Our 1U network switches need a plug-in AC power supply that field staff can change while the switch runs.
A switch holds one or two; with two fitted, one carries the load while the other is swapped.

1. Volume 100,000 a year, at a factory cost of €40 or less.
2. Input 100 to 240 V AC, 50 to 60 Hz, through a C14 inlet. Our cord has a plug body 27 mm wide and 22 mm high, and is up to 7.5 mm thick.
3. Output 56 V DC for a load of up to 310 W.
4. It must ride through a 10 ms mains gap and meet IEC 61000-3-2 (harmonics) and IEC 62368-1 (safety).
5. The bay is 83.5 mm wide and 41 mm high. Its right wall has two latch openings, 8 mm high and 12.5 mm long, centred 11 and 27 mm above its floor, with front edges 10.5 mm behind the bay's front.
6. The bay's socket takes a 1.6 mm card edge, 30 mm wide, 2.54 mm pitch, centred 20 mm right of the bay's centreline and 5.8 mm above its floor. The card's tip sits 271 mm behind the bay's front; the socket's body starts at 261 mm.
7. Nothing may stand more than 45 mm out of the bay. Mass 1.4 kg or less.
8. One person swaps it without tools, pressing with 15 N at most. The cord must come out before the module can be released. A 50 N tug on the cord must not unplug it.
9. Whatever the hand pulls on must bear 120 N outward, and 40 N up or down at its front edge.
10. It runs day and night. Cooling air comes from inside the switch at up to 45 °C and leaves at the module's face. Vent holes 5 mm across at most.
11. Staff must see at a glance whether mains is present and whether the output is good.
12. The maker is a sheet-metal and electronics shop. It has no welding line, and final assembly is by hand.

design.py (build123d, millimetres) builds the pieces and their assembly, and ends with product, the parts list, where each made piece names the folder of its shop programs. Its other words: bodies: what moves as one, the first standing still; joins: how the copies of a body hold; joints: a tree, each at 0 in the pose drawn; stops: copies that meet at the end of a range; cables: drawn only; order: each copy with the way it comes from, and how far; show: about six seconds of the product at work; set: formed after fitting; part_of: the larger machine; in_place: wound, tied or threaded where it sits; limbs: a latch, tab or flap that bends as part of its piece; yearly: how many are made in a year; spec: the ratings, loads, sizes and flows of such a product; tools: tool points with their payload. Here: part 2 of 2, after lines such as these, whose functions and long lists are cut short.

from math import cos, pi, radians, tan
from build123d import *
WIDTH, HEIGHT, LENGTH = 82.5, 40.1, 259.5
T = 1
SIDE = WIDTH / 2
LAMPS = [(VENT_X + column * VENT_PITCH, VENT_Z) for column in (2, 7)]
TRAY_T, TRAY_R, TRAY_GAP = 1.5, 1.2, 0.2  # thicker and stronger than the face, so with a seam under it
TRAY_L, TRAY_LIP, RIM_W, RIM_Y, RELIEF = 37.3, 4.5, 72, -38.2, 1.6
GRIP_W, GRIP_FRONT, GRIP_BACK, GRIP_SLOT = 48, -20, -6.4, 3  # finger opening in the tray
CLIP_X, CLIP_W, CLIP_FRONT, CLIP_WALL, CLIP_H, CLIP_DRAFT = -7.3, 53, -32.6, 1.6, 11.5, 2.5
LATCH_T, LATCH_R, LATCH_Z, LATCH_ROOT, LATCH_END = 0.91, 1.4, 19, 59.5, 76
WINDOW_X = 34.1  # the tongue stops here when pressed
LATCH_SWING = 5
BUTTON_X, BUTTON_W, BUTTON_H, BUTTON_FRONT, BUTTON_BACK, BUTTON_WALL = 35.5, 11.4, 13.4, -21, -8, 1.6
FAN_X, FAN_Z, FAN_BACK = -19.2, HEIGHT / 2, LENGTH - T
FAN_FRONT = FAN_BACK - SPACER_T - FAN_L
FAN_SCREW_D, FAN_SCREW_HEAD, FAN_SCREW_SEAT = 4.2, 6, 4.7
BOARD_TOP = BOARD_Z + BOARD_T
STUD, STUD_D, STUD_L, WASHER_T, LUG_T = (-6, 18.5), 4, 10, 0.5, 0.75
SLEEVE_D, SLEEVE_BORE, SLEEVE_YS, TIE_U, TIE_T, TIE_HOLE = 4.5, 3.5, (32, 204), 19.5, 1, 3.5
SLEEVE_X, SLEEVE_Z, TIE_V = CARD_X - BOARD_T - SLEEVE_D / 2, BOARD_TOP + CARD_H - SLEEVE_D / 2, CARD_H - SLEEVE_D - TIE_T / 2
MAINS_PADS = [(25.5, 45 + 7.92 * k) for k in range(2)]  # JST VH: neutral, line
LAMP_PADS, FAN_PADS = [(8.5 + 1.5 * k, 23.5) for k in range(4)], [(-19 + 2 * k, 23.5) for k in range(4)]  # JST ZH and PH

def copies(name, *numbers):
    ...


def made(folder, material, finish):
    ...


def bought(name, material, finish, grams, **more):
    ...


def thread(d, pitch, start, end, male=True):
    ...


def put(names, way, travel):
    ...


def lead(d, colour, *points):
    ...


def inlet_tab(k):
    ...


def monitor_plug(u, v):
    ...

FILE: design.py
LEFT, RIGHT, FRONT, REAR, BELOW, ABOVE = (-1, 0, 0), (1, 0, 0), (0, -1, 0), (0, 1, 0), (0, 0, -1), (0, 0, 1)
INLET = "IEC appliance inlet C14, 10 A 250 V, snap-in, 1 mm panel, solder tabs"
FAN = "axial fan 40 x 40 x 28, 12 V 6 W 24.9 CFM 485 Pa, ball bearings, tacho and PWM leads"

MAIN_DEVICES, RECTIFIERS = ["Bridge-1", "Boost diode-1", *copies("MOSFET", 1, 2, 3)], copies("Rectifier", 1, 2)
LARGE_PARTS = [*copies("Filter choke", 1, 2), "Boost choke-1", "Main transformer-1", "Standby transformer-1", "Gate transformer-1", "Bulk capacitor-1"]
LAMP_LEGS = [(x + side * 1.25, z) for x, z in LAMPS for side in (-1, 1)]

product = {
    "name": "Hot-swap 350 W AC power supply",
    "yearly": 100000,
    "part_of": "network switch",
    "pieces": {
        "Base": made("base", "galvanised steel DX51D", "zinc steel"),
        "Cover": made("cover", "galvanised steel DX51D", "zinc steel"),
        "Faceplate": made("faceplate", "steel DC01", "#4e4f52 paint"),  # flanges and foot stay bare zinc, to earth it
        "Tray": made("tray", "structural steel S355", "#4e4f52 paint"),  # S355MC strip; the tail stays bare zinc
        "Rear panel": made("rear_panel", "galvanised steel DX51D", "zinc steel"),
        "Latch": made("latch", "stainless steel 420", "stainless steel"),
        "Button": made("button", "PC-ABS V0", "#48494c plastic"),
        "Cord clip": {**made("cord_clip", "PC-ABS V0", "#303133 plastic"), "set": True},
        "Label": made("label", "PET", "white plastic"),
        "Legend": made("legend", "PET", "white plastic"),
        "Fan spacer": made("fan_spacer", "PC-ABS V0", "#303133 plastic"),
        "Liner": made("liner", "PC V0", "black plastic"),
        "Main board": made("main_board", "FR4", "green plastic"),
        "Control card": made("control_card", "FR4", "green plastic"),
        "Monitor card": made("monitor_card", "FR4", "green plastic"),
        "Main sink": made("main_sink", "aluminium 6063-T6", "aluminium"),
        "Output sink": made("output_sink", "aluminium 6063-T6", "aluminium"),
        "Inlet": bought(INLET, "PA6-GF30 V0", "#38393b plastic", 8),
        "Inlet pin": bought(INLET, "brass", "nickel", 1),
        "Inlet earth pin": bought(INLET, "brass", "nickel", 1.2),
        "Lamp holder": bought("snap-in panel clip for a 3 mm LED", "PA6", "#48494c plastic", 0.1),
        "Lamp": bought("LED 3 mm green, 2 V 20 mA, clear lens", "epoxy", "clear", 0.1),
        "Fan frame": bought(FAN, "PBT-GF30 V0", "black plastic", 26),
        "Fan rotor": bought(FAN, "PBT-GF30 V0", "dark grey plastic", 16),
        "Filter choke": bought("common-mode choke 2 x 3.3 mH 5 A 250 V", "copper on ferrite", "copper", 22),
        "Boost choke": bought("toroidal boost choke 600 uH 6 A", "copper on powder core", "copper", 65),
        "Bulk capacitor": bought("sleeved snap-in electrolytic capacitor 220 uF 450 V 105 C, 30 x 25", "aluminium", "#4a2c22 plastic", 27),
        "Main transformer": bought("resonant transformer, 4 W loss at 56 V 6.25 A, 28 : 8 + 8 turns, 63 uH leakage, 250 uH magnetising, reinforced insulation", "copper on ferrite", "#d9a520 plastic", 95),
        "Standby transformer": bought("flyback transformer EE16 10 W, 14 V and 12 V, reinforced insulation", "copper on ferrite", "#d9a520 plastic", 9),
        "Gate transformer": bought("gate drive transformer 1 : 1 : 1", "copper on ferrite", "#d9a520 plastic", 4),
        "Bridge": bought("bridge rectifier GBU 8 A 800 V, 6 W loss", "epoxy", "black plastic", 4),
        "Boost diode": bought("SiC diode 6 A 600 V, insulated TO-220F, 1.5 W loss", "epoxy", "black plastic", 2),
        "Rectifier": bought("Schottky diode 20 A 200 V, insulated TO-220F, 2.5 W loss", "epoxy", "black plastic", 2),
        "MOSFET": bought("MOSFET 20 A 600 V, insulated TO-220F, 3 W loss", "epoxy", "black plastic", 2),
        "Header": bought("right-angle pin header 1 x 13, 2.54 pitch", "brass in PBT", "black plastic", 1),
        "Standoff": {"bought": "STANDOFF M3x5"},
        # Board, sink and device screws have a locking patch too, and the devices lie on thermal paste
        "Board screw": {"bought": "ISO7045 M3x6"},
        "Sink screw": {"bought": "ISO7045 M3x6"},
        "Device screw": {"bought": "ISO7045 M3x8"},
        "Case screw": bought("countersunk screw M3 x 4, undercut head, cross recess, locking patch", "steel", "zinc steel", 0.3, threads=thread(3, 0.5, -0.75, -4)),
        "Foot screw": bought("countersunk screw M3 x 5, undercut head, cross recess, locking patch", "steel", "zinc steel", 0.35, threads=thread(3, 0.5, -0.75, -5)),
        "Fan screw": bought("self-tapping fan screw 4.2 x 13, countersunk, cross recess", "steel", "zinc steel", 1.2, threads=thread(FAN_SCREW_D, -1.4, -0.75, -13)),
        "Rivet": bought("countersunk tubular rivet 2.5 x 3", "steel", "zinc steel", 0.15),
        "Earth stud": {"bought": "STUD M4x10"},
        "Toothed washer": bought("toothed lock washer DIN 6798 M4", "steel", "zinc steel", 0.15),
        "Earth lug": bought("insulated crimp ring terminal M4, 1 mm2", "copper", "tin", 0.6),
        "Earth nut": {"bought": "ISO10511 M4"},
        "Sleeve": bought("insulating sleeve 3.5 x 0.5, 600 V", "silicone", "black rubber", 1.3),
        "Cable tie": bought("cable tie 2.5 x 100, nylon, 80 N", "pa66", "white plastic", 0.3, flexible=True),
    },
    "bodies": {"case": ["Base-1"], "rotor": ["Fan rotor-1"]},
    "joins": [
        *[[name, "Base-1", "press"] for name in (*copies("Standoff", 1, 2, 3, 4, 5, 6), "Earth stud-1")],  # clinched: the sheet flows under their heads
        *[[name, sheet, "stake"] for name in copies("Rivet", 1, 2) for sheet in ("Latch-1", "Base-1")],  # rolled over
        ["Cord clip-1", "Tray-1", "stake"], ["Inlet-1", "Faceplate-1", "snap"], ["Button-1", "Latch-1", "snap"], ["Label-1", "Cover-1", "glue"],
        ["Legend-1", "Faceplate-1", "glue"],
        *[[f"Lamp holder-{n}", "Faceplate-1", "snap"] for n in (1, 2)],
        *[[f"Lamp-{n}", f"Lamp holder-{n}", "snap"] for n in (1, 2)],
        *[[name, "Main board-1", "solder"] for name in MAIN_DEVICES + RECTIFIERS + LARGE_PARTS + copies("Header", 1, 2)],
        *[[name, "Main board-1", "glue"] for name in ("Boost choke-1", "Bulk capacitor-1", "Main transformer-1")],
        ["Header-1", "Control card-1", "solder"], ["Header-2", "Monitor card-1", "solder"],
        *[[f"Cable tie-{n}", held, "tie"] for n, card in ((1, "Control card-1"), (2, "Monitor card-1")) for held in (card, "Sleeve-1")],
    ],
    "joints": [{"name": "fan", "type": "hinge", "on": "case", "moves": "rotor", "at": [FAN_X, FAN_BACK, FAN_Z], "axis": REAR}],
    # The strip bends along its length: 7.4 at the button, with 4.3 to 12.5 N, draws the catches in by 3.9; here it turns at its root
    "limbs": [{"name": "release", "of": "Latch-1", "box": [[WINDOW_X - 1, BUTTON_FRONT, 0], [SIDE + 4, LATCH_ROOT, HEIGHT]],
               "at": [SIDE - T - LATCH_T / 2, LATCH_ROOT, LATCH_Z], "axis": BELOW, "range": [0, LATCH_SWING], "with": ["Button-1"]}],
    "stops": [{"joint": "release", "at": at, "between": ["release", "Faceplate-1"]} for at in (0, LATCH_SWING)],
    "cables": [
        # Mains leads are hooked through the inlet's tabs, soldered and shrink-sleeved; mains, lamp and fan leads end in crimped plugs
        lead(2.4, "brown", inlet_tab(0), ((18, 44, 28), (1, 1, 0)), ((*MAINS_PADS[1], BOARD_TOP + 15), BELOW), ((*MAINS_PADS[1], BOARD_TOP), BELOW)),
        lead(2.4, "blue", inlet_tab(1), ((25, 39, 27), REAR), ((*MAINS_PADS[0], BOARD_TOP + 15), BELOW), ((*MAINS_PADS[0], BOARD_TOP), BELOW)),
        lead(2.4, "#9ab52a", inlet_tab(2), ((22, 27, 14), BELOW), ((19, 20, 5), (-1, -1, -0.5)), ((STUD[0] + 17, STUD[1], T + 2.2), LEFT)),
        *[lead(1, ("red", "black")[k % 2], ((x, 8, z), REAR), ((x + 12, 19 - 1.3 * k, 34), RIGHT), ((22, 22 - 1.3 * k, 33), (1, 0.4, 0)),
               *[((SLEEVE_X + 1.2 * (k % 2 - 0.5), y, SLEEVE_Z + 1.2 * (k // 2 - 0.5)), REAR) for y in SLEEVE_YS],
               ((27, SLEEVE_YS[1] + 3, 34 + 0.4 * k), LEFT), monitor_plug(*pad))
          for k, ((x, z), pad) in enumerate(zip(LAMP_LEGS, LAMP_PADS))],
        *[lead(1.1, colour, ((FAN_X - 11.3, FAN_FRONT, HEIGHT - 1.8), FRONT), ((FAN_X + 12, FAN_FRONT - 6 + 1.2 * k, 37), RIGHT), monitor_plug(*pad))
          for k, (colour, pad) in enumerate(zip(("black", "red", "yellow", "blue"), FAN_PADS))],
    ],

    "order": [
        {"put": ["Base-1"]},
        put([*copies("Standoff", 1, 2, 3, 4, 5, 6), "Earth stud-1"], BELOW, 10),
        put(["Latch-1"], LEFT, 15),
        put(copies("Rivet", 1, 2), RIGHT, 10),
        *[put([name], ABOVE, 40) for name in ("Liner-1", "Toothed washer-1", "Earth lug-1", "Earth nut-1")],
        {"group": "main cooler", "steps": [{"put": ["Main sink-1"]}, put(MAIN_DEVICES, RIGHT, 10), put(copies("Device screw", 1, 2, 3, 4, 5), RIGHT, 12)]},
        {"group": "output cooler", "steps": [{"put": ["Output sink-1"]}, put(RECTIFIERS, RIGHT, 10), put(copies("Device screw", 6, 7), RIGHT, 12)]},
        {"group": "control", "steps": [{"put": ["Control card-1"]}, put(["Header-1"], LEFT, 10)]},
        {"group": "monitor", "steps": [{"put": ["Monitor card-1"]}, put(["Header-2"], LEFT, 10)]},
        {"group": "converter", "steps": [
            {"put": ["Main board-1"]},
            *[put([f"@{group}"], ABOVE, 35) for group in ("main cooler", "output cooler", "control", "monitor")],
            put(copies("Sink screw", 1, 2, 3, 4), BELOW, 10),
            put(LARGE_PARTS, ABOVE, 35)]},
        put(["@converter"], ABOVE, 45),
        put(copies("Board screw", 1, 2, 3, 4, 5, 6), ABOVE, 45),
        {"group": "handle", "steps": [{"put": ["Tray-1"]}, put(["Cord clip-1"], ABOVE, 20)]},
        {"group": "face", "steps": [
            {"put": ["Faceplate-1"]},
            put(["Inlet-1", *copies("Inlet pin", 1, 2), "Inlet earth pin-1"], FRONT, 30),
            put(copies("Lamp holder", 1, 2), FRONT, 10),
            put(copies("Lamp", 1, 2), REAR, 30),
            put(["Legend-1"], FRONT, 10)]},
        {"group": "front", "steps": [{"put": ["@handle"]}, put(["@face"], ABOVE, 20)]},
        put(["@front"], FRONT, 50),
        put(["Case screw-1"], LEFT, 10),
        put(copies("Case screw", 2, 3) + copies("Foot screw", 1, 2), BELOW, 10),
        put(["Sleeve-1"], ABOVE, 15),  # with the lamps' leads in it; these and the mains leads are plugged in now
        {"put": copies("Cable tie", 1, 2), "in_place": "tied"},
        put(["Button-1"], FRONT, 25),
        {"group": "rear", "steps": [
            {"put": ["Rear panel-1"]}, put(["Fan spacer-1"], ABOVE, 45), put(["Fan frame-1", "Fan rotor-1"], ABOVE, 45), put(copies("Fan screw", 1, 2, 3, 4), REAR, 10)]},
        put(["@rear"], REAR, 45),
        put(copies("Case screw", 4, 5), BELOW, 10),
        put(["Case screw-6"], LEFT, 10),
        put(["Cover-1"], ABOVE, 20),
        put(["Case screw-7", "Label-1"], ABOVE, 10),
        put(copies("Case screw", 8, 9), RIGHT, 10),
        put(copies("Case screw", 10, 11), LEFT, 10),
        put(["Case screw-12"], REAR, 20),
    ],
    "show": [
        {"light": True, "seconds": 0.5},
        {"move": {"fan": 2160}, "seconds": 3, "steady": True},
        {"light": False, "seconds": 0.5},
        {"move": {"release": LATCH_SWING}, "seconds": 1},
        {"move": {"release": 0}, "seconds": 1},
    ],
    "spec": {
        "size": [309.9, WIDTH, HEIGHT], "grams": 1200, "volts": 230, "watts": 350,  # 100 to 240 V in, 350 W at 56 V out
        "mates": [["Inlet-1", "C14"], ["Fan frame-1", "fan 40"], ["Rear panel-1", "fan 40 seat"]],
        "swap": {"pull": FRONT, "grip": "Tray-1", "release": "release", "tools": False},
        "air": {"in": REAR, "watts": 35, "rise": 15, "inlet": 45},
        "live": {"Main sink-1": 340},  # it lies on the bus's minus, which follows the mains' crest
        "loads": [{"on": "Tray-1", "newtons": 150, "way": FRONT, "at": [CLIP_X, GRIP_FRONT, TRAY_T / 2]},
                  {"on": "Tray-1", "newtons": 50, "way": BELOW, "at": [0, RIM_Y + TRAY_T / 2, TRAY_LIP]}],
    },
}
